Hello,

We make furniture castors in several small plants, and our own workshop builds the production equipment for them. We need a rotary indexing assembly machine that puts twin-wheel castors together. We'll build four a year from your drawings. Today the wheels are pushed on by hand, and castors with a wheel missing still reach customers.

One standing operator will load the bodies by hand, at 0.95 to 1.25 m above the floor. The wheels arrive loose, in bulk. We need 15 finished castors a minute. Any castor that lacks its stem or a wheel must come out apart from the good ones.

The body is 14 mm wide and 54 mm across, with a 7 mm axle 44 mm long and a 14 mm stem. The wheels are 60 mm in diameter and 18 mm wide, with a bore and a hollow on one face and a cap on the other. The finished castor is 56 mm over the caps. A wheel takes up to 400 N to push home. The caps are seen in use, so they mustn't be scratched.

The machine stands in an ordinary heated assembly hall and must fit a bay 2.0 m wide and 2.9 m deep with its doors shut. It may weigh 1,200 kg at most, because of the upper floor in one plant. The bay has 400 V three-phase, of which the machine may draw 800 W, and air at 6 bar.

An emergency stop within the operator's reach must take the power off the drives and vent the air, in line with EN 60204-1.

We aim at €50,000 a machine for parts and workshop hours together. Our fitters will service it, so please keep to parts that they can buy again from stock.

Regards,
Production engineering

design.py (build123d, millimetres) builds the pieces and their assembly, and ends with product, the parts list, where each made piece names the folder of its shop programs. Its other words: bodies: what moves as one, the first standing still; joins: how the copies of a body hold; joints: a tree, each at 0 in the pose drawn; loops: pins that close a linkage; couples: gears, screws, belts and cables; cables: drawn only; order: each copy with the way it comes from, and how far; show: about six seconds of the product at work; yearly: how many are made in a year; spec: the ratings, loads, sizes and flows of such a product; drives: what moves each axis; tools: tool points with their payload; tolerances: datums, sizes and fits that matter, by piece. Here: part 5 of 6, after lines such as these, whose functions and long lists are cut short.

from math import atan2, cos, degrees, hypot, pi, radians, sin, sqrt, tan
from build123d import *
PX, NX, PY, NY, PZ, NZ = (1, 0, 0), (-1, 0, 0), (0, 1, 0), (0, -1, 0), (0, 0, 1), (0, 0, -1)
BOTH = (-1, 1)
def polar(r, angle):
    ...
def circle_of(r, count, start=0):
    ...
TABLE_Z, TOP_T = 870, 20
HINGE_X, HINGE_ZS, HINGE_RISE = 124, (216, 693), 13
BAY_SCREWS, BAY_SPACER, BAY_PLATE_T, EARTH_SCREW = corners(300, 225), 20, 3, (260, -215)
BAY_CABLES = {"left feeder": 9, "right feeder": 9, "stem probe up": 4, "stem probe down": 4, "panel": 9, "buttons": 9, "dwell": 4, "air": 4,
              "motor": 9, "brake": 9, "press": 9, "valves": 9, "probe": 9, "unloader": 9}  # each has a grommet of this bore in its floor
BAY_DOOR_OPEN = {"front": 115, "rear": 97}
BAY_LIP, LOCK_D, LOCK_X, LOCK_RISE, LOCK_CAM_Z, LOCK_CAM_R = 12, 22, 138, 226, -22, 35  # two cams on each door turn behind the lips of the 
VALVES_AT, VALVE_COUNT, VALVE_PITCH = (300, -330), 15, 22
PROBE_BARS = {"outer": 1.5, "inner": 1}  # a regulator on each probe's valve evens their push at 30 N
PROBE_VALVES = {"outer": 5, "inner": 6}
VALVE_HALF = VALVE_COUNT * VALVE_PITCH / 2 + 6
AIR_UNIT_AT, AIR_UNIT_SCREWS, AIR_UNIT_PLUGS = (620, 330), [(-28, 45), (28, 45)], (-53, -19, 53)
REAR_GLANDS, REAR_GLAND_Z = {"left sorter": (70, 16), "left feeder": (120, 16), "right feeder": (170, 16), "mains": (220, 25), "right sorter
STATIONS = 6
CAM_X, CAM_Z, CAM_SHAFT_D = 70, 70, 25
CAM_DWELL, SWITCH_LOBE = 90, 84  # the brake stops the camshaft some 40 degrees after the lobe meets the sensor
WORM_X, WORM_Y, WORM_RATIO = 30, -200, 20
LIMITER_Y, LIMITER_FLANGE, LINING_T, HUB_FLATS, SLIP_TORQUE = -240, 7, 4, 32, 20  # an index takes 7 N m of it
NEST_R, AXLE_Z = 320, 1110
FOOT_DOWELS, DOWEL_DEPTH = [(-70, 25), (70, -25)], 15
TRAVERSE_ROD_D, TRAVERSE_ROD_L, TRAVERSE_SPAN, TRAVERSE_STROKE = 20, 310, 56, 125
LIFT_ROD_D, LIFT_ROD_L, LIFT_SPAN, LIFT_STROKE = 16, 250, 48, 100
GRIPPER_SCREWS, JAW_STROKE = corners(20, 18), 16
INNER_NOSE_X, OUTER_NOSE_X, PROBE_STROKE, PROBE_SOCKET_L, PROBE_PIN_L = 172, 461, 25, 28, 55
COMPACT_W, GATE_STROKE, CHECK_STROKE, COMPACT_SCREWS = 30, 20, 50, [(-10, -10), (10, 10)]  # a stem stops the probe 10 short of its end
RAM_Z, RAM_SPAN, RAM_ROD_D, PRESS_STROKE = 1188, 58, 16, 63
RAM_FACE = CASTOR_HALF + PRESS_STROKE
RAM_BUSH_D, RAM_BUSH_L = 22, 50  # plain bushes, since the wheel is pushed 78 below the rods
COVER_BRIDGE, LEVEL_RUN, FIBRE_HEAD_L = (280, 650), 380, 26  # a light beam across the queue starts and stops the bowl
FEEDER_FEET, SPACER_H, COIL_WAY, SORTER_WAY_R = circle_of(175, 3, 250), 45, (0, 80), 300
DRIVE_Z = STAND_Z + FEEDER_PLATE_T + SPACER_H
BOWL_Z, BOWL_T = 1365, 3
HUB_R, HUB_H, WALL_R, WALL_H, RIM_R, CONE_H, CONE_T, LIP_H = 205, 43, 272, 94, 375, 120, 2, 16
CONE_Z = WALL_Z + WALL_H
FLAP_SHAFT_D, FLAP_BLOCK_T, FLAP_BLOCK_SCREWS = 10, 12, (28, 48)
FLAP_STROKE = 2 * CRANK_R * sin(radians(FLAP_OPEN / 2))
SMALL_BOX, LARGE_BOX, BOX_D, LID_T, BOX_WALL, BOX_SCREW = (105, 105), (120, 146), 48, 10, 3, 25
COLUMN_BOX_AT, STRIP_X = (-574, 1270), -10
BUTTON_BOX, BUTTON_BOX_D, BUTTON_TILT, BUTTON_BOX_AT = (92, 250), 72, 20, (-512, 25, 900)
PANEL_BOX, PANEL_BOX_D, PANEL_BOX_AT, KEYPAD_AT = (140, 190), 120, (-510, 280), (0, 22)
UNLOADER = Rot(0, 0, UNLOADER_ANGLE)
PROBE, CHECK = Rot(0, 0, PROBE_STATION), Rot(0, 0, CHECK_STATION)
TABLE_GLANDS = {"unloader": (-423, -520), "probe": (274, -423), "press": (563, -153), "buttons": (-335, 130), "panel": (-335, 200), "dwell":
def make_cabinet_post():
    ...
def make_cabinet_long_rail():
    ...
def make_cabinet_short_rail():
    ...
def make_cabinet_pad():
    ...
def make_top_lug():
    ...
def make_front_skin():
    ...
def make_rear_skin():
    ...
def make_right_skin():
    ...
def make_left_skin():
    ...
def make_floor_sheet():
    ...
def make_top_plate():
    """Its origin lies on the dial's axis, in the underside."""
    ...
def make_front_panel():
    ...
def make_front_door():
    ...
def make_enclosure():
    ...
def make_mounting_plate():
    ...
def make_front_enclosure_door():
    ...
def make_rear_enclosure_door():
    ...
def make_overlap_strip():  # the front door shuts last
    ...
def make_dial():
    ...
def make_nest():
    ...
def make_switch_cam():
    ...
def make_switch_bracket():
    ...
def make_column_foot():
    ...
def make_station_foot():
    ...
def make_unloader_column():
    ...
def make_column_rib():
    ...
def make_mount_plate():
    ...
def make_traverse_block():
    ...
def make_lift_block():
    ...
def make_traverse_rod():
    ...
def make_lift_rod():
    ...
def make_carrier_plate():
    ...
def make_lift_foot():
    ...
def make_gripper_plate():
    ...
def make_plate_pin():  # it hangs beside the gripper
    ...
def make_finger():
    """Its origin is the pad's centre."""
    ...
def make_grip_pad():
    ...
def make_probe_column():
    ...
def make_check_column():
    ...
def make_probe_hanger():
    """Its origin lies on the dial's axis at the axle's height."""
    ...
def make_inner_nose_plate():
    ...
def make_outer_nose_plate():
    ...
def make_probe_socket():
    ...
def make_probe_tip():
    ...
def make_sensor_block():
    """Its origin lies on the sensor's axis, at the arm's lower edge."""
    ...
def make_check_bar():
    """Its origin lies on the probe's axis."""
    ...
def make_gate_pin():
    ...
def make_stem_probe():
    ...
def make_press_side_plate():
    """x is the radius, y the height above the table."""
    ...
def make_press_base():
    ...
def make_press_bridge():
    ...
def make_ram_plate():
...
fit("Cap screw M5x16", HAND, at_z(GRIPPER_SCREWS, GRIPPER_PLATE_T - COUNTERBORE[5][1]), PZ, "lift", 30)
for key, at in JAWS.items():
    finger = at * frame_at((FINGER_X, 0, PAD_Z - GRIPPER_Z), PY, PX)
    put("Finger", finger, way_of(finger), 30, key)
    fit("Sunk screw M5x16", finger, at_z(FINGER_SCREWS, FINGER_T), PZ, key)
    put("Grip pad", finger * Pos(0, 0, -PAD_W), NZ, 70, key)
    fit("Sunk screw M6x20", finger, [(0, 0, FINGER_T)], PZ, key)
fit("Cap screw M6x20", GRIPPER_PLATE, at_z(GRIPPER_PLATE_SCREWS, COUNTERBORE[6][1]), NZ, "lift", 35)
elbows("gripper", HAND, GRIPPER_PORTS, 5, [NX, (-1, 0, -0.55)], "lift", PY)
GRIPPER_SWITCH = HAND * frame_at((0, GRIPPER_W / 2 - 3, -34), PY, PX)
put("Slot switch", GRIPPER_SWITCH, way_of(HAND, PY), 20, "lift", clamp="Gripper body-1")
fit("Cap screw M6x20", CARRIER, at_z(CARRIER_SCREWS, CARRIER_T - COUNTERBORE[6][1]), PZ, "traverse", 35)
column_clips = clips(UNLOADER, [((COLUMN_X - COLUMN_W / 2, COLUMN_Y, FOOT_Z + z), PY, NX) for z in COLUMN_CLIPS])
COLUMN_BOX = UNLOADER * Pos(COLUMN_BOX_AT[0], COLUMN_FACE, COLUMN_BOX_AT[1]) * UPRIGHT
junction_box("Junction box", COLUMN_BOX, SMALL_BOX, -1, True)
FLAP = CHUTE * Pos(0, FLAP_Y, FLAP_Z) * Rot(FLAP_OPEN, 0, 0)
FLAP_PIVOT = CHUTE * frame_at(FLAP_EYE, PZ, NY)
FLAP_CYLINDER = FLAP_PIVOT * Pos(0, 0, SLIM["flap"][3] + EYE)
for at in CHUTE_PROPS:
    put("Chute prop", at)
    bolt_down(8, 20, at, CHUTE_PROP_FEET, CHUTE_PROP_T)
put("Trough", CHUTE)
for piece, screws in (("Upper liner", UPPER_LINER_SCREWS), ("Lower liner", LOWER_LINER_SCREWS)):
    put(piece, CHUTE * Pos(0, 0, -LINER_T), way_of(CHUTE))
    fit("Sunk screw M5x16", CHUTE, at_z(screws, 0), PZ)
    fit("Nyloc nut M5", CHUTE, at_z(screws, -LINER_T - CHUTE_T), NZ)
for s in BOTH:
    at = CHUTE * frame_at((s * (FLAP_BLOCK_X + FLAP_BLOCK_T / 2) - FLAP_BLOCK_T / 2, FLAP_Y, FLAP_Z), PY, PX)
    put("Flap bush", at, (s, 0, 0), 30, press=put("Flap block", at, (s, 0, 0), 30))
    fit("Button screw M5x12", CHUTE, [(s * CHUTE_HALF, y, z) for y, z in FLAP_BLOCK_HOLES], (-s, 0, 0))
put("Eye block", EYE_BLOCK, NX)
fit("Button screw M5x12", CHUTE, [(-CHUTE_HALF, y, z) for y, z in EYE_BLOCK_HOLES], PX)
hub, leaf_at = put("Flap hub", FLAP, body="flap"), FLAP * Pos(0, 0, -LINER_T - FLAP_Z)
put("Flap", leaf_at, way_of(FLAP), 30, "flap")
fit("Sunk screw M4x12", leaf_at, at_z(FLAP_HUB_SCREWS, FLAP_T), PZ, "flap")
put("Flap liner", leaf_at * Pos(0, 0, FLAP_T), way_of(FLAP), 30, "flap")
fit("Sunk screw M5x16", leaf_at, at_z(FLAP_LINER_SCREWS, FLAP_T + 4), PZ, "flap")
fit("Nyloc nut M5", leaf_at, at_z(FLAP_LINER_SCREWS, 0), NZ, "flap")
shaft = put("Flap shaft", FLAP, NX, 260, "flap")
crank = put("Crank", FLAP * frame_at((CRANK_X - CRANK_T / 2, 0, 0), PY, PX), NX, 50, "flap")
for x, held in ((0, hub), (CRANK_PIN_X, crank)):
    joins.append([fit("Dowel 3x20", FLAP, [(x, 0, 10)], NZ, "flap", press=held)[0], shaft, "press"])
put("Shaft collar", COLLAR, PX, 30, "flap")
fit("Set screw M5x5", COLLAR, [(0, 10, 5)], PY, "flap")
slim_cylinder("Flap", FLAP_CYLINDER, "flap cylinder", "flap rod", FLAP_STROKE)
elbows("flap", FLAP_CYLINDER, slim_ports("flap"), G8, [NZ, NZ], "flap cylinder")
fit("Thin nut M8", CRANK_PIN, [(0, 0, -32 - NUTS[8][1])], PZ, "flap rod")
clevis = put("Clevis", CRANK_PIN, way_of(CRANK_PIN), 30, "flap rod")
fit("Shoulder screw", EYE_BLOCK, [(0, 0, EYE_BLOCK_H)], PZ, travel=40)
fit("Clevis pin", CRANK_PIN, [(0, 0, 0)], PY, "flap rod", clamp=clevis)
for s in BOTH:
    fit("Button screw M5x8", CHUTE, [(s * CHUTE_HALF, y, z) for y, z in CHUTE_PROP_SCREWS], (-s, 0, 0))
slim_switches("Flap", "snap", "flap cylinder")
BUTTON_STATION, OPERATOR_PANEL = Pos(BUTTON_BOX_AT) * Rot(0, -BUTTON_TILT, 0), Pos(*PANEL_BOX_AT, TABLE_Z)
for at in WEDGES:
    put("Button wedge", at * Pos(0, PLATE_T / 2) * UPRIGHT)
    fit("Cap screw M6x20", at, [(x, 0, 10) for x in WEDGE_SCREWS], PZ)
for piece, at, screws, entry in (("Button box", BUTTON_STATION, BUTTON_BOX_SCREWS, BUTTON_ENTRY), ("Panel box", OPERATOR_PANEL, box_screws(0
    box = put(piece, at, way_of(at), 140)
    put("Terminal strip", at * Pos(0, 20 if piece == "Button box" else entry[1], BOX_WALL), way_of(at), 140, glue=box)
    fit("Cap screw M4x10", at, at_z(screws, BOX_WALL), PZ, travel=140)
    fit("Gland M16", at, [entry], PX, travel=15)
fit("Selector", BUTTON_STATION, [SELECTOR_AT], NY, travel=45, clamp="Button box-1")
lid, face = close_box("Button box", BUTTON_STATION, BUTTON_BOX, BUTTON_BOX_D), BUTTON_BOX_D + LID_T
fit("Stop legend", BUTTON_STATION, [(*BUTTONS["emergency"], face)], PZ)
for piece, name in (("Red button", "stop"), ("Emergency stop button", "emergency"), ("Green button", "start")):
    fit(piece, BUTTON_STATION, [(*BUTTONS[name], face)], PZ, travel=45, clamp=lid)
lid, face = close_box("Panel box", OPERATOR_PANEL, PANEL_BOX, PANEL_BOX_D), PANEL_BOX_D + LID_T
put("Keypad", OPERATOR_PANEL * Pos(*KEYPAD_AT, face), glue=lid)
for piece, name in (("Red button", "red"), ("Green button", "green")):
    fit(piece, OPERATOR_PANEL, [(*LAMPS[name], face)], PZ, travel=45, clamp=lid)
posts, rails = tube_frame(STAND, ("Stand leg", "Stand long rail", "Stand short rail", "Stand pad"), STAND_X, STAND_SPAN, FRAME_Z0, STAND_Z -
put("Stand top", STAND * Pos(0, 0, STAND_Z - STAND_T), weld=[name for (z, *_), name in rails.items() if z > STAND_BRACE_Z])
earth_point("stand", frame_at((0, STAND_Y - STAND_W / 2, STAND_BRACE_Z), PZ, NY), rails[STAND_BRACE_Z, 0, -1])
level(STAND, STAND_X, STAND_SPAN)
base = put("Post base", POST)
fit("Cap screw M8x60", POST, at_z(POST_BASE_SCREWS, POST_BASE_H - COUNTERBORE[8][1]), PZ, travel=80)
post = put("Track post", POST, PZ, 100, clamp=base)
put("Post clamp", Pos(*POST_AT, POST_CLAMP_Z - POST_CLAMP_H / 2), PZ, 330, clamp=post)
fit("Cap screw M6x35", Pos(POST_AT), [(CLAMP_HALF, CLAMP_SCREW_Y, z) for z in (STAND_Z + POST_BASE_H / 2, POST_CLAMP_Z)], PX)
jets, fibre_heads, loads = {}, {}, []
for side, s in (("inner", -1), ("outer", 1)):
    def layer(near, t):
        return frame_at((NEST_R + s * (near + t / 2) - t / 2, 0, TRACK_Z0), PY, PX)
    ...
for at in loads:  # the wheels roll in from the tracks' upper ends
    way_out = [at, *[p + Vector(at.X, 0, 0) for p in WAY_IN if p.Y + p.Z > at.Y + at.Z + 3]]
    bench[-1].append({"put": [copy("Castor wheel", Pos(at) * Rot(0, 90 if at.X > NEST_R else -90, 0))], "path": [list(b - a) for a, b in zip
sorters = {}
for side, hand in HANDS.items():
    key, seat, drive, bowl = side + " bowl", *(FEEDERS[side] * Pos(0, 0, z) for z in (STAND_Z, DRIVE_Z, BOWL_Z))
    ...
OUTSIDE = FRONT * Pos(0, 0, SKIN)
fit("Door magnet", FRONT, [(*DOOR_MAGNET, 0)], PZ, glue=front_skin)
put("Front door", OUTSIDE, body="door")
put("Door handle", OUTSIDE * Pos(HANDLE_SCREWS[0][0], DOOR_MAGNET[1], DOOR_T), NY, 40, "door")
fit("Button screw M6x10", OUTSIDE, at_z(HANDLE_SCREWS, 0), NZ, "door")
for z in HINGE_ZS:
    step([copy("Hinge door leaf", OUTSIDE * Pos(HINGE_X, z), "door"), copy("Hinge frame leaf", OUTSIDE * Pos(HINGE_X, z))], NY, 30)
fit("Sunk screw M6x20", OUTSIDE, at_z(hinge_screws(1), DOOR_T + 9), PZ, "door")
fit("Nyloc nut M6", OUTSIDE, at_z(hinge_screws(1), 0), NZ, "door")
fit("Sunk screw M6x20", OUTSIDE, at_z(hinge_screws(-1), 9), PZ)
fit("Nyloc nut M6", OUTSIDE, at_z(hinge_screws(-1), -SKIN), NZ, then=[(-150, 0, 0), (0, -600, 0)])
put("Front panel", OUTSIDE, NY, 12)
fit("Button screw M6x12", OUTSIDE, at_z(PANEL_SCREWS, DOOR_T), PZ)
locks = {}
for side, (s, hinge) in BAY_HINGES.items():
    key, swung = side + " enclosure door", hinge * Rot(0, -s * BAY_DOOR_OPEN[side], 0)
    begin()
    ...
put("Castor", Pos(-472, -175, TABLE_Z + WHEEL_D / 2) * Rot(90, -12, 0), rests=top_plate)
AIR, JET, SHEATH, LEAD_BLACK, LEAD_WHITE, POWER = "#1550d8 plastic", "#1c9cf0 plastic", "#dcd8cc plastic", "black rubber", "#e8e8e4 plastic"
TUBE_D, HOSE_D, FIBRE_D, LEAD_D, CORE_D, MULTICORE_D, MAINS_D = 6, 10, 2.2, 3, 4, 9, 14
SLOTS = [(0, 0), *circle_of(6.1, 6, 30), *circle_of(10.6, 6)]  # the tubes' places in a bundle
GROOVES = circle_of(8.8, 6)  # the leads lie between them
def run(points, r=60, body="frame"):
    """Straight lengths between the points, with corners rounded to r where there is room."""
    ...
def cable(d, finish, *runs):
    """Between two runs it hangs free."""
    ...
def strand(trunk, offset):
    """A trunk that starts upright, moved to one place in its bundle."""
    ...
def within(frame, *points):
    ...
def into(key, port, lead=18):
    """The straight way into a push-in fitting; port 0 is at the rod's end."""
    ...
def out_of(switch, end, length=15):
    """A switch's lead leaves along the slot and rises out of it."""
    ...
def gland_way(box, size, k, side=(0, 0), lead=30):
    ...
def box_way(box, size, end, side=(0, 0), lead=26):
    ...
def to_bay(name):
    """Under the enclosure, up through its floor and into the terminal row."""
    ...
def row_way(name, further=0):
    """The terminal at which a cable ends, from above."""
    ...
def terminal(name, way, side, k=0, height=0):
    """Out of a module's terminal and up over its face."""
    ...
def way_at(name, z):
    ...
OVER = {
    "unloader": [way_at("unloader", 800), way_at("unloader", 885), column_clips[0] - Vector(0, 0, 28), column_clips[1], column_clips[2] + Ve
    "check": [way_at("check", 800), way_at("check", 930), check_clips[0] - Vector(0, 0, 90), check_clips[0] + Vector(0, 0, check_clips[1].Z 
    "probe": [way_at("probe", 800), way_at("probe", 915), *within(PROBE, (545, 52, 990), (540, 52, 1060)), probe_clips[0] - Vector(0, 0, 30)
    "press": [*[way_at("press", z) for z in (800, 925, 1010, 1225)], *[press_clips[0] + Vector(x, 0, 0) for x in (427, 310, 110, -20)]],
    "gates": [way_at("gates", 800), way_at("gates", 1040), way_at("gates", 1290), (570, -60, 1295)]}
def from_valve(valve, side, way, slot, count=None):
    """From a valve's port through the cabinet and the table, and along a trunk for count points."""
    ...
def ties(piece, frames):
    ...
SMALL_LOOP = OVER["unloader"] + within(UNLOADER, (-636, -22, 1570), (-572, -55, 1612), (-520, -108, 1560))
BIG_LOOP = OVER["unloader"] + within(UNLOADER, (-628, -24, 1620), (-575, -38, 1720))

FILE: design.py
LOOP_END = within(UNLOADER, (-246, -80, 1600), (-248, -80, 1668), (-305, -68, 1730))


def small_loop(offset):
    return strand(SMALL_LOOP, offset)[len(OVER["unloader"]):]


def big_loop(slot, body, *rest):
    rise = strand(BIG_LOOP, slot)[len(OVER["unloader"]):]
    return rise, run([*strand(LOOP_END, (-slot[0], -slot[1]))[:0:-1], *rest], 60, body)


cable(TUBE_D, AIR, run(from_valve(0, -1, "unloader", 4) + small_loop(SLOTS[4]) + into("traverse", 0, 45)))
cable(TUBE_D, AIR, run(from_valve(0, 1, "unloader", 5) + small_loop(SLOTS[5]) + within(UNLOADER, (-528, -140, 1490), (-600, -135, 1432)) + into("traverse", 1, 25)))
for valve, side, slot, body, rest in (
        (1, -1, 0, "traverse", [spot(UNLOADER, -236, -80, 1580), *into("lift", 0, 45)]), (1, 1, 1, "traverse", into("lift", 1, 8)[1:]),
        (2, -1, 2, "lift", within(UNLOADER, (-230, -94, 1590)) + within(HAND, (-68, 36, 40)) + into("gripper", 0, 37)),
        (2, 1, 3, "lift", within(UNLOADER, (-224, -98, 1590)) + within(HAND, (-76, 36, 40)) + into("gripper", 1, 85))):
    rise, fall = big_loop(SLOTS[slot], body, *rest)
    cable(TUBE_D, AIR, run(from_valve(valve, side, "unloader", slot) + rise), fall)
for k, (groove, gland, side) in enumerate(((0, 2, (-1.6, 0)), (1, 2, (1.6, 0)), (2, 3, (-1.6, -1)), (3, 3, (1.6, -1)), (4, 3, (0, 1.8)))):
    down = strand(OVER["unloader"], GROOVES[groove])
    start = [*gland_way(COLUMN_BOX, SMALL_BOX, gland, side, 26)[::-1], spot(UNLOADER, -676, -16, 1290 + 2 * k), down[-2] - Vector(0, 0, 95), down[-1]]
    if k < 2:
        switch = out_of(cylinders["traverse"][2][k], 2 * k - 1)[::-1]
        cable(LEAD_D, LEAD_BLACK, run(start + small_loop(GROOVES[groove]) + within(UNLOADER, (-533, -146, 1490), (-600 - 45 * k, -142, 1428)) + switch, 25))
    else:
        rest = [spot(UNLOADER, -240, -104, 1600 - 25 * k), *out_of(cylinders["lift"][2][k - 2], 2 * k - 5)[::-1]] if k < 4 else \
            within(UNLOADER, (-228, -104, 1590)) + within(HAND, (-70, 44, -20)) + out_of(GRIPPER_SWITCH, -1, 11)[::-1]
        rise, fall = big_loop(GROOVES[groove], "traverse" if k < 4 else "lift", *rest)
        cable(LEAD_D, LEAD_BLACK, run(start + rise, 25), fall)
ties("Cable tie", [Pos(OVER["unloader"][4]), Pos(OVER["unloader"][4] + Vector(0, 0, 80))]
     + [Location(Plane(a + (b - a) * share, z_dir=b - a)) for a, b, share in ((*SMALL_LOOP[-3:-1], 0.45), (*BIG_LOOP[-2:], 0.5))])

# Flap
FLAP_ARCH = [(-456, -515, 900), (-447, -520, 985), (-375, -540, 1020), (-345, -585, 1000)]
for side, slot, port, shift in ((-1, 7, 1, 0), (1, 12, 0, 7)):
    arch = [Vector(p) + Vector(shift, -shift - 8, -shift / 2) for p in FLAP_ARCH[1:]]
    rest = within(FLAP_CYLINDER, (32, -14, -130), (32, -14, -75)) if port == 0 else []
    cable(TUBE_D, AIR, run(from_valve(3, side, "unloader", slot, 2) + arch), run(rest + into("flap", port, 12), 60, "flap cylinder"))
for k, switch in enumerate(cylinders["flap"][2]):
    down = strand(OVER["unloader"], GROOVES[2 + k])
    arch = [Vector(p) + Vector(4 * k, 0, 7) for p in FLAP_ARCH[1:]]
    start = [*gland_way(COLUMN_BOX, SMALL_BOX, k)[::-1], down[3] + Vector(0, 0, 85), down[3] - Vector(0, 0, 70), down[3] + Vector(-8, -34, -130)]
    rest = within(FLAP_CYLINDER, (22, 14 + 4 * k, -145)) + within(switch, (0, 36 - 12 * k, -45), (0, 18, -23), (0, 18, -13))
    cable(LEAD_D, LEAD_WHITE, run(start + [arch[0] - Vector(0, 0, 30)] + arch[1:], 25), run(rest, 30, "flap cylinder"))

# Check station
for side, slot, port, z in ((-1, 0, 0, 1215), (1, 1, 1, 1265)):
    cable(TUBE_D, AIR, run(from_valve(4, side, "check", slot) + [spot(CHECK, 385, -25, z)] + into("stem probe", port, 25)))
for k, switch in enumerate(cylinders["stem probe"][2]):
    down = strand(OVER["check"], (GROOVES[3], SLOTS[4])[k])
    cable(LEAD_D, LEAD_BLACK, run(out_of(switch, -1, 11) + [spot(CHECK, 365, 20, 1262 + 30 * k)] + down[:0:-1] + [Vector(down[0].X, down[0].Y, 260)] + to_bay(("stem probe up", "stem probe down")[k]), 30))

# Probe station
for side, slot, port, x in ((-1, 0, 0, 477), (1, 1, 1, 547)):
    cable(TUBE_D, AIR, run(from_valve(PROBE_VALVES["outer"], side, "probe", slot) + within(PROBE, (505 + 3 * side, 40, 1190), (x, -45, 1190)) + into("outer probe", port, 30), 30))
ARM = [probe_clips[0] - Vector(0, 0, 20), probe_clips[0] + Vector(0, 0, probe_clips[1].Z - probe_clips[0].Z), spot(PROBE, 400, 40, probe_clips[1].Z)]
for k, switch in enumerate([*cylinders["inner probe"][2], None]):
    along = strand(ARM, polar(8.5, 60 + 32 * k))
    start = [*gland_way(PROBE_BOX, SMALL_BOX, (0, 1, 2)[k])[::-1], spot(PROBE, 540 + 5 * k, 34, 1070), *along]
    if switch:
        rest = within(PROBE, (215, 36, 1245), (175 - 8 * k, -30, 1215)) + within(switch, (30, 42, 0), (0, 42, 0), (0, 20, 0))
    else:
        rest = within(STEM_SENSOR, (-8, 0, 94), (0, 0, 70), (0, 0, 51))
    cable(CORE_D, AIR, run(start + rest, 25))
for k, switch in enumerate(cylinders["outer probe"][2]):
    s = 2 * k - 1
    cable(LEAD_D, LEAD_WHITE, run(within(switch, (0, 16, 13 * s), (0, 16, 30 * s)) + within(PROBE, (540 - 30 * s, 20 * s - 14, 1085), (550, 16, 1030))
                                  + gland_way(PROBE_BOX, SMALL_BOX, 3, (1.6 * s, 0)), 20))

# Press, gates and air jets; the inner probe's tubes hang in a loop from the press
for side, slot, port, shift in ((-1, 4, 1, 0), (1, 5, 0, 7)):
    loop = [(20, -112 - shift, 1262), (-72 - shift, -45, 1225), (-48 - shift, 38 + shift, 1150)]
    cable(TUBE_D, AIR, run(from_valve(PROBE_VALVES["inner"], side, "press", slot) + loop + into("inner probe", port, 40 + 25 * (port == 0))))
cable(TUBE_D, AIR, run(from_valve(7, -1, "press", 0) + [(60, -110, 1268), (55, 41, 1262)] + into("inner press", 0, 58)))
cable(TUBE_D, AIR, run(from_valve(7, 1, "press", 3) + [(40, -115, 1266), (-5, -20, 1268)] + into("inner press", 1, 52)))
GATE_PORTS = [(level_name, port) for level_name in ("lower", "upper") for port in (0, 1)]
for k, ((level_name, port), slot) in enumerate(zip(GATE_PORTS, (6, 1, 2, 8))):
    cable(TUBE_D, AIR, run(from_valve(8 + k // 2, 2 * port - 1, "press", slot) + [(60 - 5 * k, -125, 1272 + k), (70 - 5 * k, -30, 1280 + 12 * k)]
                           + into(f"inner {level_name} gate", port, 36)))
    cable(TUBE_D, AIR, run(from_valve(12 + k // 2, 2 * port - 1, "gates", 1 + k) + into(f"outer {level_name} gate", port, 40)))
for side, port, slot in ((-1, 0, 5), (1, 1, 6)):
    cable(TUBE_D, AIR, run(from_valve(11, side, "gates", slot, 2) + into("outer press", port, 70)))
for side, start, loop in (("inner", from_valve(10, -1, "press", 7, 7), [(165, -140, 1268), (150, -60, 1340)]), ("outer", from_valve(10, 1, "gates", 0), [(470, -30, 1300), (440, -20, 1385)])):
    spouts[side + " jets"] = [(at, 5) for at in (jets[side][0], jets[side][0] * Rot(0, 0, 180), jets[side][1])]
    cable(TUBE_D, JET, run(start + loop + into(side + " jets", 0, 60)))
    cable(TUBE_D, JET, run(into(side + " jets", 1)[::-1] + into(side + " jets", 2)))
for k, switch in enumerate([*cylinders["inner press"][2], *[cylinders[f"inner {name} gate"][2][0] for name in ("lower", "upper")]]):
    along = strand(OVER["press"], GROOVES[2 + k])
    start = out_of(switch, 2 * k - 1) + [(70 - 8 * k, 44, 1240), (72 - 8 * k, -115, 1255)] if k < 2 else \
        within(switch, (2.2, 0, -10), (2.2, 0, -40)) + [(120, 12, switch.position.Z + 6), (85, -110, 1280)]
    cable(LEAD_D, LEAD_BLACK, run(start + [along[-1], along[-2] + Vector(150, 0, 0), (425 + 4 * k, -150, 1190)] + gland_way(PRESS_BOX, LARGE_BOX, k), 25))
for k, switch in enumerate([*cylinders["outer press"][2], *[cylinders[f"outer {name} gate"][2][0] for name in ("lower", "upper")]]):
    start = out_of(switch, 2 * k - 1) + [(572 + 8 * k, 44, 1296)] if k < 2 else within(switch, (2.2, 0, -10), (2.2, 0, -40)) + [(520, 12, switch.position.Z + 6)]
    side = circle_of(2.2, 4)[k]
    cable(LEAD_D, LEAD_WHITE, run(start + [(525 + 4 * k, -100, 1300), (511 + side[0], -160, 1296)] + box_way(PRESS_BOX, LARGE_BOX, 1, side, 8), 25))

for k, (side, n) in enumerate((side, n) for side in AMPLIFIERS for n in (0, 1)):
    head, s, (dx, dz) = fibre_heads[side][n], 1 if side == "outer" else -1, circle_of(1.8, 4, 45)[k]
    x, (_, y, z), rise = NEST_R + s * (RAM_FACE + 16), spot(head, 0, 0, 70), 1440 + 5 * n
    loop = within(head, (0, 0, FIBRE_HEAD_L - 1), (0, 0, 70)) + [(x, y - 25, z), (x, y - 150, rise), (x, 30, rise - 30), (x, -40, 1400)]
    ex, ey, ez = FIBRE_ENTRY[0] + dx, FIBRE_ENTRY[1], FIBRE_ENTRY[2] + dz
    cable(FIBRE_D, LEAD_BLACK, run(loop + [(470 + 3 * k, -152, 1310), (478 + 3 * k, -150, 1247)] + within(
        PRESS_BOX, (ex, ey + 41, ez), (ex, 60 - 3 * k, ez), (AMPLIFIERS[side], 60 - 3 * k, BOX_WALL + 10 + 8 * n), (AMPLIFIERS[side], 25, BOX_WALL + 10 + 8 * n)), 25))
for k, x in enumerate(AMPLIFIERS.values()):
    cable(LEAD_D, LEAD_BLACK, run(within(PRESS_BOX, (x, -32, 12 + 8 * k), (x, -54, 12 + 8 * k), (STRIP_X + 6, -54, 12 + 8 * k), (STRIP_X + 6, -31, 12 + 8 * k)), 10))
ties("Large cable tie", [Pos(way_at("press", z)) for z in (1010, 1165)] + [Pos(p) * Rot(0, 90, 0) for p in OVER["press"][5:7]])

# Multicores from the boxes to the enclosure
COLUMN_CORE = [spot(UNLOADER, -640, -52, 1155)] + [p + Vector(4.6, -8, 0) for p in (column_clips[1] + Vector(0, 0, 22), column_clips[0] - Vector(0, 0, 20))]
for name, start in (("unloader", box_way(COLUMN_BOX, SMALL_BOX, -1, lead=20)[::-1] + COLUMN_CORE), ("probe", box_way(PROBE_BOX, SMALL_BOX, 1, lead=12)[::-1]),
                    ("press", box_way(PRESS_BOX, LARGE_BOX, -1)[::-1]), ("buttons", within(BUTTON_STATION, (9, *BUTTON_ENTRY[1:]), (150, *BUTTON_ENTRY[1:]))),
                    ("panel", within(OPERATOR_PANEL, (9, *PANEL_ENTRY[1:]), (128, *PANEL_ENTRY[1:])) + [(-385, 225, 985)])):
    gland = Vector(*TABLE_GLANDS[name], TABLE_Z)
    cable(MULTICORE_D, SHEATH, run(start + [gland + Vector(0, 0, {"unloader": 42, "probe": 37}.get(name, 115)), gland - Vector(0, 0, 580 if name == "probe" else 630)] + to_bay(name), 30))
for k, (x, y, z) in enumerate([(*at, 62) for at in BUTTONS.values()] + [(0, -100, SELECTOR_AT[2])]):
    cable(LEAD_D, LEAD_BLACK, run(within(BUTTON_STATION, (-9, 4 + 8 * k, 30), (-30 - 3 * k, 4 + 8 * k, 30), (-30 - 3 * k, y, z), (x - 9, y, z)), 12))
for k, (x, y, z) in enumerate([(*at, 96) for at in LAMPS.values()] + [(*KEYPAD_AT, PANEL_BOX_D + LID_T + 0.5)]):
    cable(LEAD_D, LEAD_BLACK, run(within(OPERATOR_PANEL, (0, -70 + 14 * k, 39), (0, -70 + 14 * k, 58), (x, y, 76), (x, y, z)), 12))
cable(CORE_D, LEAD_BLACK, run([*within(DWELL_SENSOR, (0, 0, 51), (0, 0, 72)), *[(*TABLE_GLANDS["dwell"], z) for z in (930, 260)]] + to_bay("dwell"), 25))

# Power and air
def rear_way(name, x=0):
    """In through the rear skin."""
    return within(REAR, *[(x - REAR_GLANDS[name][0], REAR_GLAND_Z, z) for z in (90, -90)])


for name, x in (("motor", 0), ("brake", 22)):
    cable(MULTICORE_D, POWER, run(within(WORM, (x, 85, -135), (x, 85, -600)) + to_bay(name), 40))
cable(MULTICORE_D, SHEATH, run(within(VALVES, (4 - VALVE_HALF, 0, 23), (-VALVE_HALF - 90, 0, 23)) + to_bay("valves"), 40))
for name, x in zip(("dump", "dump", "air"), AIR_UNIT_PLUGS):
    plug = within(AIR_UNIT, (x, 0, 220), (x, 0, 290 + x / 3))
    cable(CORE_D, LEAD_BLACK, run(plug + (within(AIR_UNIT, (x - 26, 0, 284), (x - 26, 0, 220)) if x == AIR_UNIT_PLUGS[1] else [spot(AIR_UNIT, -330, x / 3 - 100, 200), *to_bay(name)])))
for (side, feeder), port in zip(FEEDERS.items(), BOTH):
    name, key, (bowl, sensor) = side + " sorter", side + " bowl", sorters[side]
    coil = within(feeder, (0, 44, DRIVE_Z + 128), (*COIL_WAY, DRIVE_Z + 128), (*COIL_WAY, REAR_GLAND_Z))
    cable(MULTICORE_D, POWER, run(coil + rear_way(side + " feeder") + to_bay(side + " feeder"), 30))
    tube, lead = ([(SORTER_WAYS[side][0] + x, SORTER_WAYS[side][1], z) for z in (BOWL_Z, REAR_GLAND_Z)] + rear_way(name, -x) for x in (-1.6, 3.1))
    valve = spot(VALVES, *valve_port(VALVE_COUNT - 1, port))
    cable(TUBE_D, JET, run([valve - Vector(0, 0, 10), valve + Vector(0, 0, 75 + 5 * port), valve + Vector(0, 160, 75 + 5 * port), *tube[::-1]]), run(into(name, 0, 30), body=key))
    over_rim = within(sensor, (0, 0, 35), (0, 0, 50)) + within(bowl, (RIM_R + 20, 0, CONE_Z + CONE_H + 30), (RIM_R + 20, 14, CONE_Z + 80), (SORTER_WAY_R + 25, 14, CONE_Z - 10))
    cable(LEAD_D, LEAD_BLACK, run(over_rim, 25, key), run(lead + to_bay(name), 30))
for piece, name, d, finish, end in (("Mains plug", "mains", MAINS_D, POWER, to_bay("mains")), ("Air plug", "air", HOSE_D, AIR, within(AIR_UNIT, (135, 100, 110), (135, 0, 155), (66, 0, 155)))):
    way = rear_way(name)
    at = Pos(way[0].X + 260, way[0].Y + 90, PLUGS[piece][0] / 2) * Rot(0, 90, 0)
    put(piece, at)
    cable(d, finish, run(within(at, (0, 0, 2), (0, 0, -160)) + way + end, 45))
cable(HOSE_D, AIR, run(within(AIR_UNIT, (-66, 0, 155), (-140, 0, 155)) + within(VALVES, (VALVE_HALF + 70, 0, 23), (VALVE_HALF - 10, 0, 23))))

# Inside the enclosure: module, terminal, upper or lower side, copy. A contactor has three motor poles, a fourth pole, its coil and its mirror contact.
POLES, FOURTH, COIL, MIRROR = 1, 3, 4, 5
MAINS_CIRCUITS = [
    (row_way("mains"), ("Isolator", 1, 1)), (("Isolator", 1, -1), ("Motor breaker", 1, 1)), (("Motor breaker", 1, -1), ("Contactor", POLES, 1)),
    *[(("Contactor", POLES, -1, k), ("Contactor", POLES, 1, k + 1)) for k in (0, 1)], (("Contactor", POLES, -1, 2), row_way("motor")),
    (("Contactor", FOURTH, 1, 2), row_way("brake")), (("Contactor", FOURTH, -1, 2), row_way("brake", 1)),
    (("Isolator", 2, -1), ("Line breaker", 0, 1)), (("Line breaker", 0, -1), ("Power supply", 0, 1)), (("Line breaker", 1, -1), ("Contactor", FOURTH, 1)),
    (("Contactor", FOURTH, -1), ("Contactor", FOURTH, 1, 1)), (("Contactor", FOURTH, -1, 1), ("Feeder controller", 0, 1)), (("Feeder controller", 1, 1), ("Feeder controller", 0, 1, 1)),
    *[(("Feeder controller", 0, -1, k), row_way(side + " feeder")) for k, side in enumerate(FEEDERS)]]
STOP_CIRCUITS = [
    (("Power supply", 3, -1), ("Safety relay", 0, 1)), *[(("Safety relay", k, -1), row_way("buttons", k)) for k in (0, 1)], *[(("Safety relay", 1 + k, 1), ("Contactor", COIL, 1, k)) for k in (0, 1)],
    (("Safety relay", 3, 1), ("Contactor", MIRROR, 1)), (("Contactor", MIRROR, -1), ("Contactor", MIRROR, -1, 1)), (("Contactor", MIRROR, 1, 1), ("Safety relay", 4, 1)),
    *[(("Safety relay", 2 + k, -1), row_way("dump", k)) for k in (0, 1)], (("Safety relay", 4, -1), row_way("valves", 1)), (("Safety relay", 5, 1), ("PLC", 26, 1))]
CONTROL_CIRCUITS = [
    (("Power supply", 0, -1), ("PLC", 27, 1)), (("PLC", 20, 1), ("Contactor", COIL, 1, 2)), *[(("Contactor", COIL, -1, k), ("Power supply", 1 + k % 2, -1)) for k in range(3)],
    *[(("PLC", 22 + k, 1), ("Feeder controller", 4, -1, k)) for k in (0, 1)],
    *[(("PLC", 2 + 2 * k, -1), row_way(name, -1)) for k, name in enumerate(n for n in BAY_CABLES if n not in ("left feeder", "right feeder", "motor", "brake"))]]
for circuits, finish in ((MAINS_CIRCUITS, POWER), (STOP_CIRCUITS + CONTROL_CIRCUITS, AIR)):
    for k, (start, end) in enumerate(circuits):
        cable(CORE_D, finish, run(terminal(*start, height=4.5 * (k % 6)) + terminal(*end, height=4.5 * (k % 6))[::-1], 14))

# Earth wires
EARTH = "#9cc020 plastic"
cable(CORE_D, EARTH, run(terminal("Terminal row", 59, -1) + [spot(CONTROLS * Pos(*EARTH_SCREW), 0, 15, 128), *earths["mounting plate"]], 14))
cable(CORE_D, EARTH, run(terminal("Terminal row", 58, -1) + earths["enclosure"], 14))
for side, way, x in (("front", 56, 290), ("rear", 3, -290)):
    key = side + " enclosure door"
    cable(CORE_D, EARTH, run(terminal("Terminal row", way, -1, height=12) + within(BAY, (x, -235, 170), (x, -235, 215)), 14), run(earths[key], body=key))
for start, end in (("rail for the top", "top plate"), ("rail for the motor", "motor"), ("rear skin", "stand")):
    cable(CORE_D, EARTH, run(earths[start][::-1]), run(earths[end]))


# Joints and drives ------------------------------------------------------------------------------------------------

def joint(name, kind, on, frame, axis=PZ, **more):
    return {"name": name, "type": kind, "on": on, "moves": name, "at": list(frame.position), "axis": way_of(frame, axis), **more}


def air_force(bore, rod=0, bar=6):
    return round(bar / 10 * 3.14 / 4 * (bore ** 2 - rod ** 2))


STROKES = {  # on, range, force, mm a second
    "traverse": ("frame", [-TRAVERSE_STROKE, 0], air_force(32, 12), 400), "lift": ("traverse", [0, LIFT_STROKE], air_force(32, 12), 300),
    "inner press": ("frame", [0, PRESS_STROKE], air_force(40), 200), "outer press": ("frame", [0, PRESS_STROKE], air_force(40), 200),
    "inner probe": ("frame", [0, PROBE_STROKE], air_force(20, bar=PROBE_BARS["inner"]), 200), "outer probe": ("frame", [0, PROBE_STROKE], air_force(16, bar=PROBE_BARS["outer"]), 200),
    "stem probe": ("frame", [0, CHECK_STROKE], air_force(16, 8), 200),
    **{f"{side} lower gate": ("frame", [-GATE_STROKE, 0], air_force(16, 8), 200) for side in RAMS},
    **{f"{side} upper gate": ("frame", [0, GATE_STROKE], air_force(16, 8), 200) for side in RAMS},
    "flap rod": ("flap cylinder", [-FLAP_STROKE, 0], air_force(20, 8), 170)}
cylinders["flap rod"] = cylinders["flap"]
joints = [
    joint("dial", "hinge", "frame", DIAL), joint("camshaft", "hinge", "frame", CAM), joint("worm", "hinge", "frame", WORM),
    joint("worm wheel", "hinge", "frame", CAM), joint("flap", "hinge", "frame", FLAP, PX), joint("flap cylinder", "hinge", "frame", FLAP_PIVOT, PY),
    *[joint(name, "slide", on, cylinders[name][0], range=span) for name, (on, span, *_) in STROKES.items()],
    *[joint(name, "slide", "lift", at, NX, range=[0, JAW_STROKE]) for name, at in JAWS.items()],
    *[joint(side + " bowl", "hinge", "frame", at * Pos(0, 0, BOWL_Z), range=[-BOWL_SWING, BOWL_SWING]) for side, at in FEEDERS.items()],
    joint("door", "hinge", "frame", OUTSIDE * Pos(HINGE_X, HINGE_ZS[0], HINGE_RISE), NY, range=[0, 124], holds_by="hand"),  # it opens as far as the chute; a magnet keeps it shut
    *[joint(side + " enclosure door", "hinge", "frame", hinge, (0, -s, 0), range=[-BAY_DOOR_OPEN[side], 180 - BAY_DOOR_OPEN[side]], holds_by="hand", lifts_off=True) for side, (s, hinge) in BAY_HINGES.items()],
    *[joint(name, "hinge", door, at, (0, 0, way), range=[0, 90], holds_by=pair) for name, (door, at, way, pair) in locks.items()]]
drives = [
    {"joint": "dial", "by": ["Motor stator-1", "Motor rotor-1"], "rated": 75, "peak": SLIP_TORQUE * (360 - CAM_DWELL) / (360 / STATIONS), "speed": 70, "brake": True},
    *[{"joint": name, "by": cylinders[name][1], "rated": force, "peak": force, "speed": speed} for name, (_, _, force, speed) in STROKES.items()],
    *[{"joint": name, "by": ["Gripper body-1", f"Gripper jaw-{k}"], "rated": air_force(16, 8), "peak": air_force(16, 8), "speed": 100} for k, name in enumerate(JAWS, 1)],
    *[{"joint": side + " bowl", "by": [f"Feeder magnet-{k}", f"Feeder top-{k}"], "rated": 30, "peak": 60, "speed": 38} for k, side in enumerate(FEEDERS, 1)]]
couples = [
    # The cam steps the dial during 270 degrees of its turn and locks it during 90; 6 is the mean ratio
    {"follows": "camshaft", "drive": "dial", "ratio": STATIONS, "between": ["Globoidal cam-1", "Cam follower-1"], "unit": True},
    {"follows": "worm wheel", "drive": "camshaft", "ratio": 1, "between": limiter[:2], "unit": True},
    {"follows": "worm", "drive": "worm wheel", "ratio": WORM_RATIO, "between": ["Worm-1", "Worm wheel-1"], "unit": True}]


def both(name, value):
    return {f"{side} {name}": value for side in RAMS}


show = [
    {"move": {"lift": LIFT_STROKE, "stem probe": CHECK_STROKE, **both("probe", PROBE_STROKE), **both("press", PRESS_STROKE), **both("upper gate", GATE_STROKE), "left bowl": BOWL_SWING, "right bowl": -BOWL_SWING}, "seconds": 0.8},
    {"move": {**both("jaw", JAW_STROKE), "flap rod": -FLAP_STROKE, "left bowl": -BOWL_SWING, "right bowl": BOWL_SWING}, "seconds": 0.5},
    {"move": {"lift": 0, "stem probe": 0, **both("probe", 0), **both("press", 0), "left bowl": 0, "right bowl": 0}, "seconds": 0.8},
    {"move": {"traverse": -TRAVERSE_STROKE, "dial": -360 / STATIONS}, "seconds": 1.4},
    {"move": {**both("jaw", 0), **both("lower gate", -GATE_STROKE)}, "seconds": 0.5},
    {"move": {"traverse": 0, "flap rod": 0, **both("lower gate", 0)}, "seconds": 0.8},
    {"move": {"dial": -720 / STATIONS, **both("upper gate", 0)}, "seconds": 1.2}]

if __name__ == "__main__":
    def placed(name, shape):
        return [at * shape for at in places[name]]

    assembly = Compound(children=[
        *placed("Cabinet post", make_cabinet_post()),  # Cabinet post
        *placed("Cabinet long rail", make_cabinet_long_rail()),  # Cabinet long rail
        *placed("Cabinet short rail", make_cabinet_short_rail()),  # Cabinet short rail
        *placed("Cabinet pad", make_cabinet_pad()),  # Cabinet pad
        *placed("Floor sheet", make_floor_sheet()),  # Floor sheet
        *placed("Top lug", make_top_lug()),  # Top lug
        *placed("Left skin", make_left_skin()),  # Left skin
        *placed("Enclosure", make_enclosure()),  # Enclosure
        *placed("Right skin", make_right_skin()),  # Right skin
        *placed("Rear skin", make_rear_skin()),  # Rear skin
        *placed("Front skin", make_front_skin()),  # Front skin
        *placed("Mounting plate", make_mounting_plate()),  # Mounting plate
        *placed("Top plate", make_top_plate()),  # Top plate
        *placed("Switch cam", make_switch_cam()),  # Switch cam
        *placed("Switch bracket", make_switch_bracket()),  # Switch bracket
        *placed("Check column", make_check_column()),  # Check column
        *placed("Station foot", make_station_foot()),  # Station foot
        *placed("Probe column", make_probe_column()),  # Probe column
        *placed("Check bar", make_check_bar()),  # Check bar
        *placed("Stem probe", make_stem_probe()),  # Stem probe
        *placed("Dial", make_dial()),  # Dial
        *placed("Nest", make_nest()),  # Nest
        *placed("Probe hanger", make_probe_hanger()),  # Probe hanger
        *placed("Sensor block", make_sensor_block()),  # Sensor block
        *placed("Inner nose plate", make_inner_nose_plate()),  # Inner nose plate
        *placed("Probe socket", make_probe_socket()),  # Probe socket
        *placed("Probe tip", make_probe_tip()),  # Probe tip
        *placed("Outer nose plate", make_outer_nose_plate()),  # Outer nose plate
        *placed("Press base", make_press_base()),  # Press base
        *placed("Ram plate", make_ram_plate()),  # Ram plate
        *placed("Press slide", make_press_slide()),  # Press slide
        *placed("Slide cover", make_slide_cover()),  # Slide cover
        *placed("Wheel catch", make_wheel_catch()),  # Wheel catch
        *placed("Press rod", make_press_rod()),  # Press rod
        *placed("Press bridge", make_press_bridge()),  # Press bridge
        *placed("Press side plate", make_press_side_plate()),  # Press side plate
        *placed("Hold down rail", make_hold_down_rail()),  # Hold down rail
        *placed("Unloader column", make_unloader_column()),  # Unloader column
        *placed("Column rib", make_column_rib()),  # Column rib
        *placed("Column foot", make_column_foot()),  # Column foot
        *placed("Mount plate", make_mount_plate()),  # Mount plate
        *placed("Traverse block", make_traverse_block()),  # Traverse block
        *placed("Carrier plate", make_carrier_plate()),  # Carrier plate
        *placed("Traverse rod", make_traverse_rod()),  # Traverse rod
        *placed("Lift block", make_lift_block()),  # Lift block
        *placed("Lift foot", make_lift_foot()),  # Lift foot
        *placed("Lift rod", make_lift_rod()),  # Lift rod
        *placed("Gripper plate", make_gripper_plate()),  # Gripper plate
        *placed("Plate pin", make_plate_pin()),  # Plate pin
        *placed("Finger", make_finger()),  # Finger
        *placed("Grip pad", make_grip_pad()),  # Grip pad
        *placed("Chute prop", make_chute_prop()),  # Chute prop
        *placed("Trough", make_trough()),  # Trough
        *placed("Upper liner", make_upper_liner()),  # Upper liner
        *placed("Lower liner", make_lower_liner()),  # Lower liner
        *placed("Flap block", make_flap_block()),  # Flap block
        *placed("Eye block", make_eye_block()),  # Eye block
        *placed("Flap hub", make_flap_hub()),  # Flap hub
        *placed("Flap", make_flap()),  # Flap
        *placed("Flap liner", make_flap_liner()),  # Flap liner
        *placed("Flap shaft", make_flap_shaft()),  # Flap shaft
        *placed("Crank", make_crank()),  # Crank
        *placed("Button wedge", make_button_wedge()),  # Button wedge
        *placed("Stand leg", make_stand_leg()),  # Stand leg
        *placed("Stand long rail", make_stand_long_rail()),  # Stand long rail
        *placed("Stand short rail", make_stand_short_rail()),  # Stand short rail
        *placed("Stand pad", make_stand_pad()),  # Stand pad
        *placed("Stand top", make_stand_top()),  # Stand top
        *placed("Post base", make_post_base()),  # Post base
        *placed("Track post", make_track_post()),  # Track post
        *placed("Post clamp", make_post_clamp()),  # Post clamp
        *placed("Track plate", make_track_plate()),  # Track plate
        *placed("Upper rail", make_upper_rail()),  # Upper rail
        *placed("Lower rail", make_lower_rail()),  # Lower rail
        *placed("Track cover", make_track_cover()),  # Track cover
        *placed("Left runway", make_left_runway()),  # Left runway
        *placed("Right runway", make_right_runway()),  # Right runway
        *placed("Gate pin", make_gate_pin()),  # Gate pin
        *placed("Jet nozzle", make_jet_nozzle()),  # Jet nozzle
        *placed("Feeder plate", make_feeder_plate()),  # Feeder plate
        *placed("Feeder spacer", make_feeder_spacer()),  # Feeder spacer
        *placed("Drive cover", make_drive_cover()),  # Drive cover
        *placed("Bowl hub", make_bowl_hub()),  # Bowl hub
        *placed("Bowl step", make_bowl_step()),  # Bowl step
        *placed("Bowl wall", make_bowl_wall()),  # Bowl wall
        *placed("Bowl dome", make_bowl_dome()),  # Bowl dome
        *placed("Left bowl cone", make_left_bowl_cone()),  # Left bowl cone
        *placed("Right bowl cone", make_right_bowl_cone()),  # Right bowl cone
        *placed("Left spiral", make_left_spiral()),  # Left spiral
        *placed("Right spiral", make_right_spiral()),  # Right spiral
        *placed("Wiper", make_wiper()),  # Wiper
        *placed("Sort arm", make_sort_arm()),  # Sort arm
        *placed("Left twist", make_left_twist()),  # Left twist
        *placed("Right twist", make_right_twist()),  # Right twist
        *placed("Front door", make_front_door()),  # Front door
        *placed("Front panel", make_front_panel()),  # Front panel
        *placed("Front enclosure door", make_front_enclosure_door()),  # Front enclosure door
        *placed("Rear enclosure door", make_rear_enclosure_door()),  # Rear enclosure door
        *placed("Overlap strip", make_overlap_strip()),  # Overlap strip
        *placed("Weld stud", make_weld_stud()),  # Weld stud
        *placed("Lock washer", make_sleeve(6.4, 11, 1)),  # Lock washer
        *placed("Earth lug", make_earth_lug()),  # Earth lug
        *placed("Hinge pin", make_hinge_pin()),  # Hinge pin
        *placed("Weld nut", make_weld_nut()),  # Weld nut
        *placed("Levelling foot", make_levelling_foot()),  # Levelling foot
        *placed("Air unit", make_air_unit()),  # Air unit
        *placed("Valve terminal", make_valve_terminal()),  # Valve terminal
        *placed("Lock nut", make_lock_nut(16)),  # Lock nut
        *placed("Grommet", make_grommet(9)),  # Grommet
        *placed("Small grommet", make_grommet(4)),  # Small grommet
        *placed("Hose gland", make_gland(20)),  # Hose gland
        *placed("Hose gland nut", make_lock_nut(20)),  # Hose gland nut
        *placed("Mains gland", make_gland(25)),  # Mains gland
        *placed("Mains gland nut", make_lock_nut(25)),  # Mains gland nut
        *placed("Plate spacer", make_sleeve(6, 12, BAY_SPACER)),  # Plate spacer
        *placed("Earth stud", make_cap_screw(6, 12)),  # Earth stud
        *placed("DIN rail", make_din_rail()),  # DIN rail
        *placed("Isolator", make_module("Isolator")),  # Isolator
        *placed("Motor breaker", make_module("Motor breaker")),  # Motor breaker
        *placed("Line breaker", make_module("Line breaker")),  # Line breaker
        *placed("Contactor", make_module("Contactor")),  # Contactor
        *placed("Power supply", make_module("Power supply")),  # Power supply
        *placed("Feeder controller", make_module("Feeder controller")),  # Feeder controller
        *placed("PLC", make_module("PLC")),  # PLC
        *placed("Safety relay", make_module("Safety relay")),  # Safety relay
        *placed("Terminal row", make_module("Terminal row")),  # Terminal row
        *placed("Indexer housing", make_indexer_housing()),  # Indexer housing
        *placed("Indexer side cover", make_indexer_side_cover()),  # Indexer side cover
        *placed("Indexer top ring", make_indexer_top_ring()),  # Indexer top ring
        *placed("Turret bearing outer ring", make_crossed_roller_ring(False)),  # Turret bearing outer ring
        *placed("Turret bearing rollers", make_crossed_rollers()),  # Turret bearing rollers
        *placed("Turret seal", make_sleeve(100, 116, 5.5)),  # Turret seal
        *placed("Turret", make_turret()),  # Turret
        *placed("Turret bearing inner ring", make_crossed_roller_ring(True)),  # Turret bearing inner ring
        *placed("Cam follower", make_cam_follower()),  # Cam follower
        *placed("Camshaft", make_camshaft()),  # Camshaft
        *placed("Globoidal cam", make_globoidal_cam()),  # Globoidal cam
        *placed("Worm wheel", make_worm_wheel()),  # Worm wheel
        *placed("Reducer housing", make_reducer_housing()),  # Reducer housing
        *placed("Worm", make_worm()),  # Worm
        *placed("Worm bearing", make_sleeve(10.04, 26, 8)),  # Worm bearing
        *placed("Input bearing", make_sleeve(20.04, 32, 7)),  # Input bearing
        *placed("Camshaft bearing cone", make_taper_bearing(True)),  # Camshaft bearing cone
        *placed("Camshaft bearing cup", make_taper_bearing(False)),  # Camshaft bearing cup
        *placed("Camshaft cover", make_bearing_cover()),  # Camshaft cover
        *placed("Camshaft seal", make_sleeve(CAM_SHAFT_D, 40, 7)),  # Camshaft seal
        *placed("Motor frame", make_motor_frame()),  # Motor frame
        *placed("Motor stator", make_motor_stator()),  # Motor stator
        *placed("Motor brake", make_motor_brake()),  # Motor brake
        *placed("Motor fan cowl", make_fan_cowl()),  # Motor fan cowl
        *placed("Motor rotor", make_motor_rotor()),  # Motor rotor
        *placed("Motor bearing", make_sleeve(15.04, 35, 10.9)),  # Motor bearing
        *placed("Limiter flange", make_limiter_flange()),  # Limiter flange
        *placed("Limiter lining", make_sleeve(40, 70, LINING_T)),  # Limiter lining
        *placed("Torque limiter", make_torque_limiter()),  # Torque limiter
        *placed("Dwell sensor", make_barrel_sensor(12)),  # Dwell sensor
        *placed("Check cylinder", make_compact_cylinder(CHECK_STROKE)),  # Check cylinder
        *placed("Check piston rod", make_compact_rod(CHECK_STROKE)),  # Check piston rod
        *placed("Slot switch", make_slot_switch()),  # Slot switch
        *placed("Elbow M5", make_elbow(5)),  # Elbow M5
        *placed("Tube clip", make_tube_clip()),  # Tube clip
        *placed("Diamond pin", make_diamond_pin(8, 24, 12)),  # Diamond pin
        *placed("Nest diamond pin", make_diamond_pin(5, 40, 16)),  # Nest diamond pin
        *placed("Indexer diamond pin", make_diamond_pin(8, 30, DOWEL_DEPTH)),  # Indexer diamond pin
        *placed("Stem sensor", make_barrel_sensor(8)),  # Stem sensor
        *placed("Face sensor", make_barrel_sensor(8, 36)),  # Face sensor
        *placed("Fibre head", make_fibre_head()),  # Fibre head
        *placed("Fibre amplifier", make_fibre_amplifier()),  # Fibre amplifier
        *placed("Inner probe cylinder", make_slim_cylinder("inner")),  # Inner probe cylinder
        *placed("Inner probe piston rod", make_slim_rod("inner")),  # Inner probe piston rod
        *placed("Inner probe switch", make_band_switch("inner")),  # Inner probe switch
        *placed("Outer probe cylinder", make_slim_cylinder("outer")),  # Outer probe cylinder
        *placed("Outer probe piston rod", make_slim_rod("outer")),  # Outer probe piston rod
        *placed("Outer probe switch", make_band_switch("outer")),  # Outer probe switch
        *placed("Junction box", make_junction_box(SMALL_BOX)),  # Junction box
        *placed("Terminal strip", make_terminal_strip()),  # Terminal strip
        *placed("Blanking plug", make_blanking_plug()),  # Blanking plug
        *placed("Junction box lid", make_lid(SMALL_BOX)),  # Junction box lid
        *placed("Press barrel", make_barrel(40, PRESS_STROKE)),  # Press barrel
        *placed("Press piston rod", make_piston_rod(40, PRESS_STROKE)),  # Press piston rod
        *placed("Press front cap", make_front_cap(40)),  # Press front cap
        *placed("Press rear cap", make_rear_cap(40)),  # Press rear cap
        *placed("Press cap insert", make_cap_insert(40)),  # Press cap insert
        *placed("Press tie bolt", make_tie_bolt(40, PRESS_STROKE)),  # Press tie bolt
        *placed("Cylinder switch", make_magnetic_switch()),  # Cylinder switch
        *placed("Elbow G8", make_elbow(G8)),  # Elbow G8
        *placed("Press bush", make_sleeve(RAM_ROD_D + 0.06, RAM_BUSH_D + 0.04, RAM_BUSH_L)),  # Press bush
        *placed("Large junction box", make_junction_box(LARGE_BOX)),  # Large junction box
        *placed("Large junction box lid", make_lid(LARGE_BOX)),  # Large junction box lid
        *placed("Ball bushing 20", make_ball_bushing(20)),  # Ball bushing 20

        *placed("Traverse barrel", make_barrel(32, TRAVERSE_STROKE)),  # Traverse barrel
        *placed("Traverse piston rod", make_piston_rod(32, TRAVERSE_STROKE)),  # Traverse piston rod
        *placed("Traverse front cap", make_front_cap(32)),  # Traverse front cap
        *placed("Traverse rear cap", make_rear_cap(32)),  # Traverse rear cap
        *placed("Traverse cap insert", make_cap_insert(32)),  # Traverse cap insert
        *placed("Traverse tie bolt", make_tie_bolt(32, TRAVERSE_STROKE)),  # Traverse tie bolt
        *placed("Grease nipple", make_grease_nipple()),  # Grease nipple
        *placed("Rod coupling", make_rod_coupling()),  # Rod coupling
        *placed("Ball bushing 16", make_ball_bushing(16)),  # Ball bushing 16
        *placed("Lift barrel", make_barrel(32, LIFT_STROKE)),  # Lift barrel
        *placed("Lift piston rod", make_piston_rod(32, LIFT_STROKE)),  # Lift piston rod
        *placed("Lift front cap", make_front_cap(32)),  # Lift front cap
        *placed("Lift rear cap", make_rear_cap(32)),  # Lift rear cap
        *placed("Lift cap insert", make_cap_insert(32)),  # Lift cap insert
        *placed("Lift tie bolt", make_tie_bolt(32, LIFT_STROKE)),  # Lift tie bolt
        *placed("Gripper body", make_gripper_body()),  # Gripper body
        *placed("Gripper jaw", make_gripper_jaw()),  # Gripper jaw
        *placed("Flap bush", make_sleeve(FLAP_SHAFT_D + 0.06, 14.04, FLAP_BLOCK_T)),  # Flap bush
        *placed("Shaft collar", make_shaft_collar()),  # Shaft collar
        *placed("Flap cylinder", make_slim_cylinder("flap")),  # Flap cylinder
        *placed("Flap piston rod", make_slim_rod("flap")),  # Flap piston rod
        *placed("Clevis", make_clevis()),  # Clevis
        *placed("Shoulder screw", make_shoulder_screw()),  # Shoulder screw
        *placed("Clevis pin", make_clevis_pin()),  # Clevis pin
        *placed("Flap switch", make_band_switch("flap")),  # Flap switch
        *placed("Button box", make_button_box()),  # Button box
        *placed("Panel box", make_panel_box()),  # Panel box
        *placed("Selector", make_push_button()),  # Selector
        *placed("Button box lid", make_lid(BUTTON_BOX, BUTTONS.values())),  # Button box lid
        *placed("Stop legend", make_sleeve(22.2, 60, 1)),  # Stop legend
        *placed("Red button", make_push_button()),  # Red button
        *placed("Emergency stop button", make_emergency_stop()),  # Emergency stop button
        *placed("Green button", make_push_button()),  # Green button
        *placed("Panel box lid", make_lid(PANEL_BOX, [*LAMPS.values(), KEYPAD_AT])),  # Panel box lid
        *placed("Keypad", make_keypad()),  # Keypad
        *placed("Gate cylinder", make_compact_cylinder(GATE_STROKE)),  # Gate cylinder
        *placed("Gate piston rod", make_compact_rod(GATE_STROKE)),  # Gate piston rod
        *placed("Tee M5", make_elbow(5, BOTH)),  # Tee M5
        *placed("Castor wheel", make_castor_wheel()),  # Castor wheel
        *placed("Feeder base", make_feeder_base()),  # Feeder base
        *placed("Feeder magnet", make_feeder_magnet()),  # Feeder magnet
        *placed("Feeder coil", make_feeder_coil()),  # Feeder coil
        *placed("Feeder top", make_feeder_top()),  # Feeder top
        *placed("Feeder foot", make_rubber_foot()),  # Feeder foot
        *placed("Feeder leaf spring", make_leaf_pack()),  # Feeder leaf spring
        *placed("Feeder spring block", make_spring_block()),  # Feeder spring block
        *placed("Bowl screw, thread lock", make_cap_screw(8, 16)),  # Bowl screw, thread lock
        *placed("Door magnet", make_door_magnet()),  # Door magnet
        *placed("Door handle", make_door_handle()),  # Door handle
        *placed("Hinge door leaf", make_hinge_door_leaf()),  # Hinge door leaf
        *placed("Hinge frame leaf", make_hinge_frame_leaf()),  # Hinge frame leaf
        *placed("Hinge socket", make_hinge_socket()),  # Hinge socket
        *placed("Door gasket", make_door_gasket()),  # Door gasket
        *placed("Meeting seal", make_meeting_seal()),  # Meeting seal
        *placed("Lock body", make_lock_body()),  # Lock body
        *placed("Lock insert", make_lock_insert()),  # Lock insert
        *placed("Lock body nut", make_lock_nut(LOCK_D)),  # Lock body nut
        *placed("Lock cam", make_lock_cam()),  # Lock cam
        *placed("Castor", make_castor()),  # Castor
        *placed("Cable tie", make_cable_tie(21)),  # Cable tie
        *placed("Large cable tie", make_cable_tie(27.5)),  # Large cable tie
        *placed("Mains plug", make_plug("Mains plug")),  # Mains plug
        *placed("Air plug", make_plug("Air plug")),  # Air plug
        *placed("Button screw M5x12", make_button_screw(5, 12)),  # Button screw M5x12
        *placed("Button screw M5x8", make_button_screw(5, 8)),  # Button screw M5x8
        *placed("Button screw M6x10", make_button_screw(6, 10)),  # Button screw M6x10
        *placed("Button screw M6x12", make_button_screw(6, 12)),  # Button screw M6x12
        *placed("Cap screw M10x25", make_cap_screw(10, 25)),  # Cap screw M10x25
        *placed("Cap screw M10x35", make_cap_screw(10, 35)),  # Cap screw M10x35
        *placed("Cap screw M10x45", make_cap_screw(10, 45)),  # Cap screw M10x45
        *placed("Cap screw M4x10", make_cap_screw(4, 10)),  # Cap screw M4x10
        *placed("Cap screw M4x16", make_cap_screw(4, 16)),  # Cap screw M4x16
        *placed("Cap screw M4x30", make_cap_screw(4, 30)),  # Cap screw M4x30
        *placed("Cap screw M5x16", make_cap_screw(5, 16)),  # Cap screw M5x16
        *placed("Cap screw M5x20", make_cap_screw(5, 20)),  # Cap screw M5x20
        *placed("Cap screw M5x30", make_cap_screw(5, 30)),  # Cap screw M5x30
        *placed("Cap screw M6x12", make_cap_screw(6, 12)),  # Cap screw M6x12
        *placed("Cap screw M6x16", make_cap_screw(6, 16)),  # Cap screw M6x16
        *placed("Cap screw M6x20", make_cap_screw(6, 20)),  # Cap screw M6x20
        *placed("Cap screw M6x25", make_cap_screw(6, 25)),  # Cap screw M6x25
        *placed("Cap screw M6x30", make_cap_screw(6, 30)),  # Cap screw M6x30
        *placed("Cap screw M6x35", make_cap_screw(6, 35)),  # Cap screw M6x35
        *placed("Cap screw M6x45", make_cap_screw(6, 45)),  # Cap screw M6x45
        *placed("Cap screw M6x55", make_cap_screw(6, 55)),  # Cap screw M6x55
        *placed("Cap screw M8x16", make_cap_screw(8, 16)),  # Cap screw M8x16
        *placed("Cap screw M8x20", make_cap_screw(8, 20)),  # Cap screw M8x20
        *placed("Cap screw M8x25", make_cap_screw(8, 25)),  # Cap screw M8x25
        *placed("Cap screw M8x35", make_cap_screw(8, 35)),  # Cap screw M8x35
        *placed("Cap screw M8x60", make_cap_screw(8, 60)),  # Cap screw M8x60
        *placed("Dowel 3x20", make_dowel(3, 20)),  # Dowel 3x20
        *placed("Dowel 4x20", make_dowel(4, 20)),  # Dowel 4x20
        *placed("Dowel 4x30", make_dowel(4, 30)),  # Dowel 4x30
        *placed("Dowel 5x40", make_dowel(5, 40)),  # Dowel 5x40
        *placed("Dowel 5x55", make_dowel(5, 55)),  # Dowel 5x55
        *placed("Dowel 6x35", make_dowel(6, 35)),  # Dowel 6x35
        *placed("Dowel 6x45", make_dowel(6, 45)),  # Dowel 6x45
        *placed("Dowel 8x30", make_dowel(8, 30)),  # Dowel 8x30
        *placed("Dowel 8x35", make_dowel(8, 35)),  # Dowel 8x35
        *placed("Dowel 8x45", make_dowel(8, 45)),  # Dowel 8x45
        *placed("Gland M12", make_gland(12)),  # Gland M12
        *placed("Gland M16", make_gland(16)),  # Gland M16
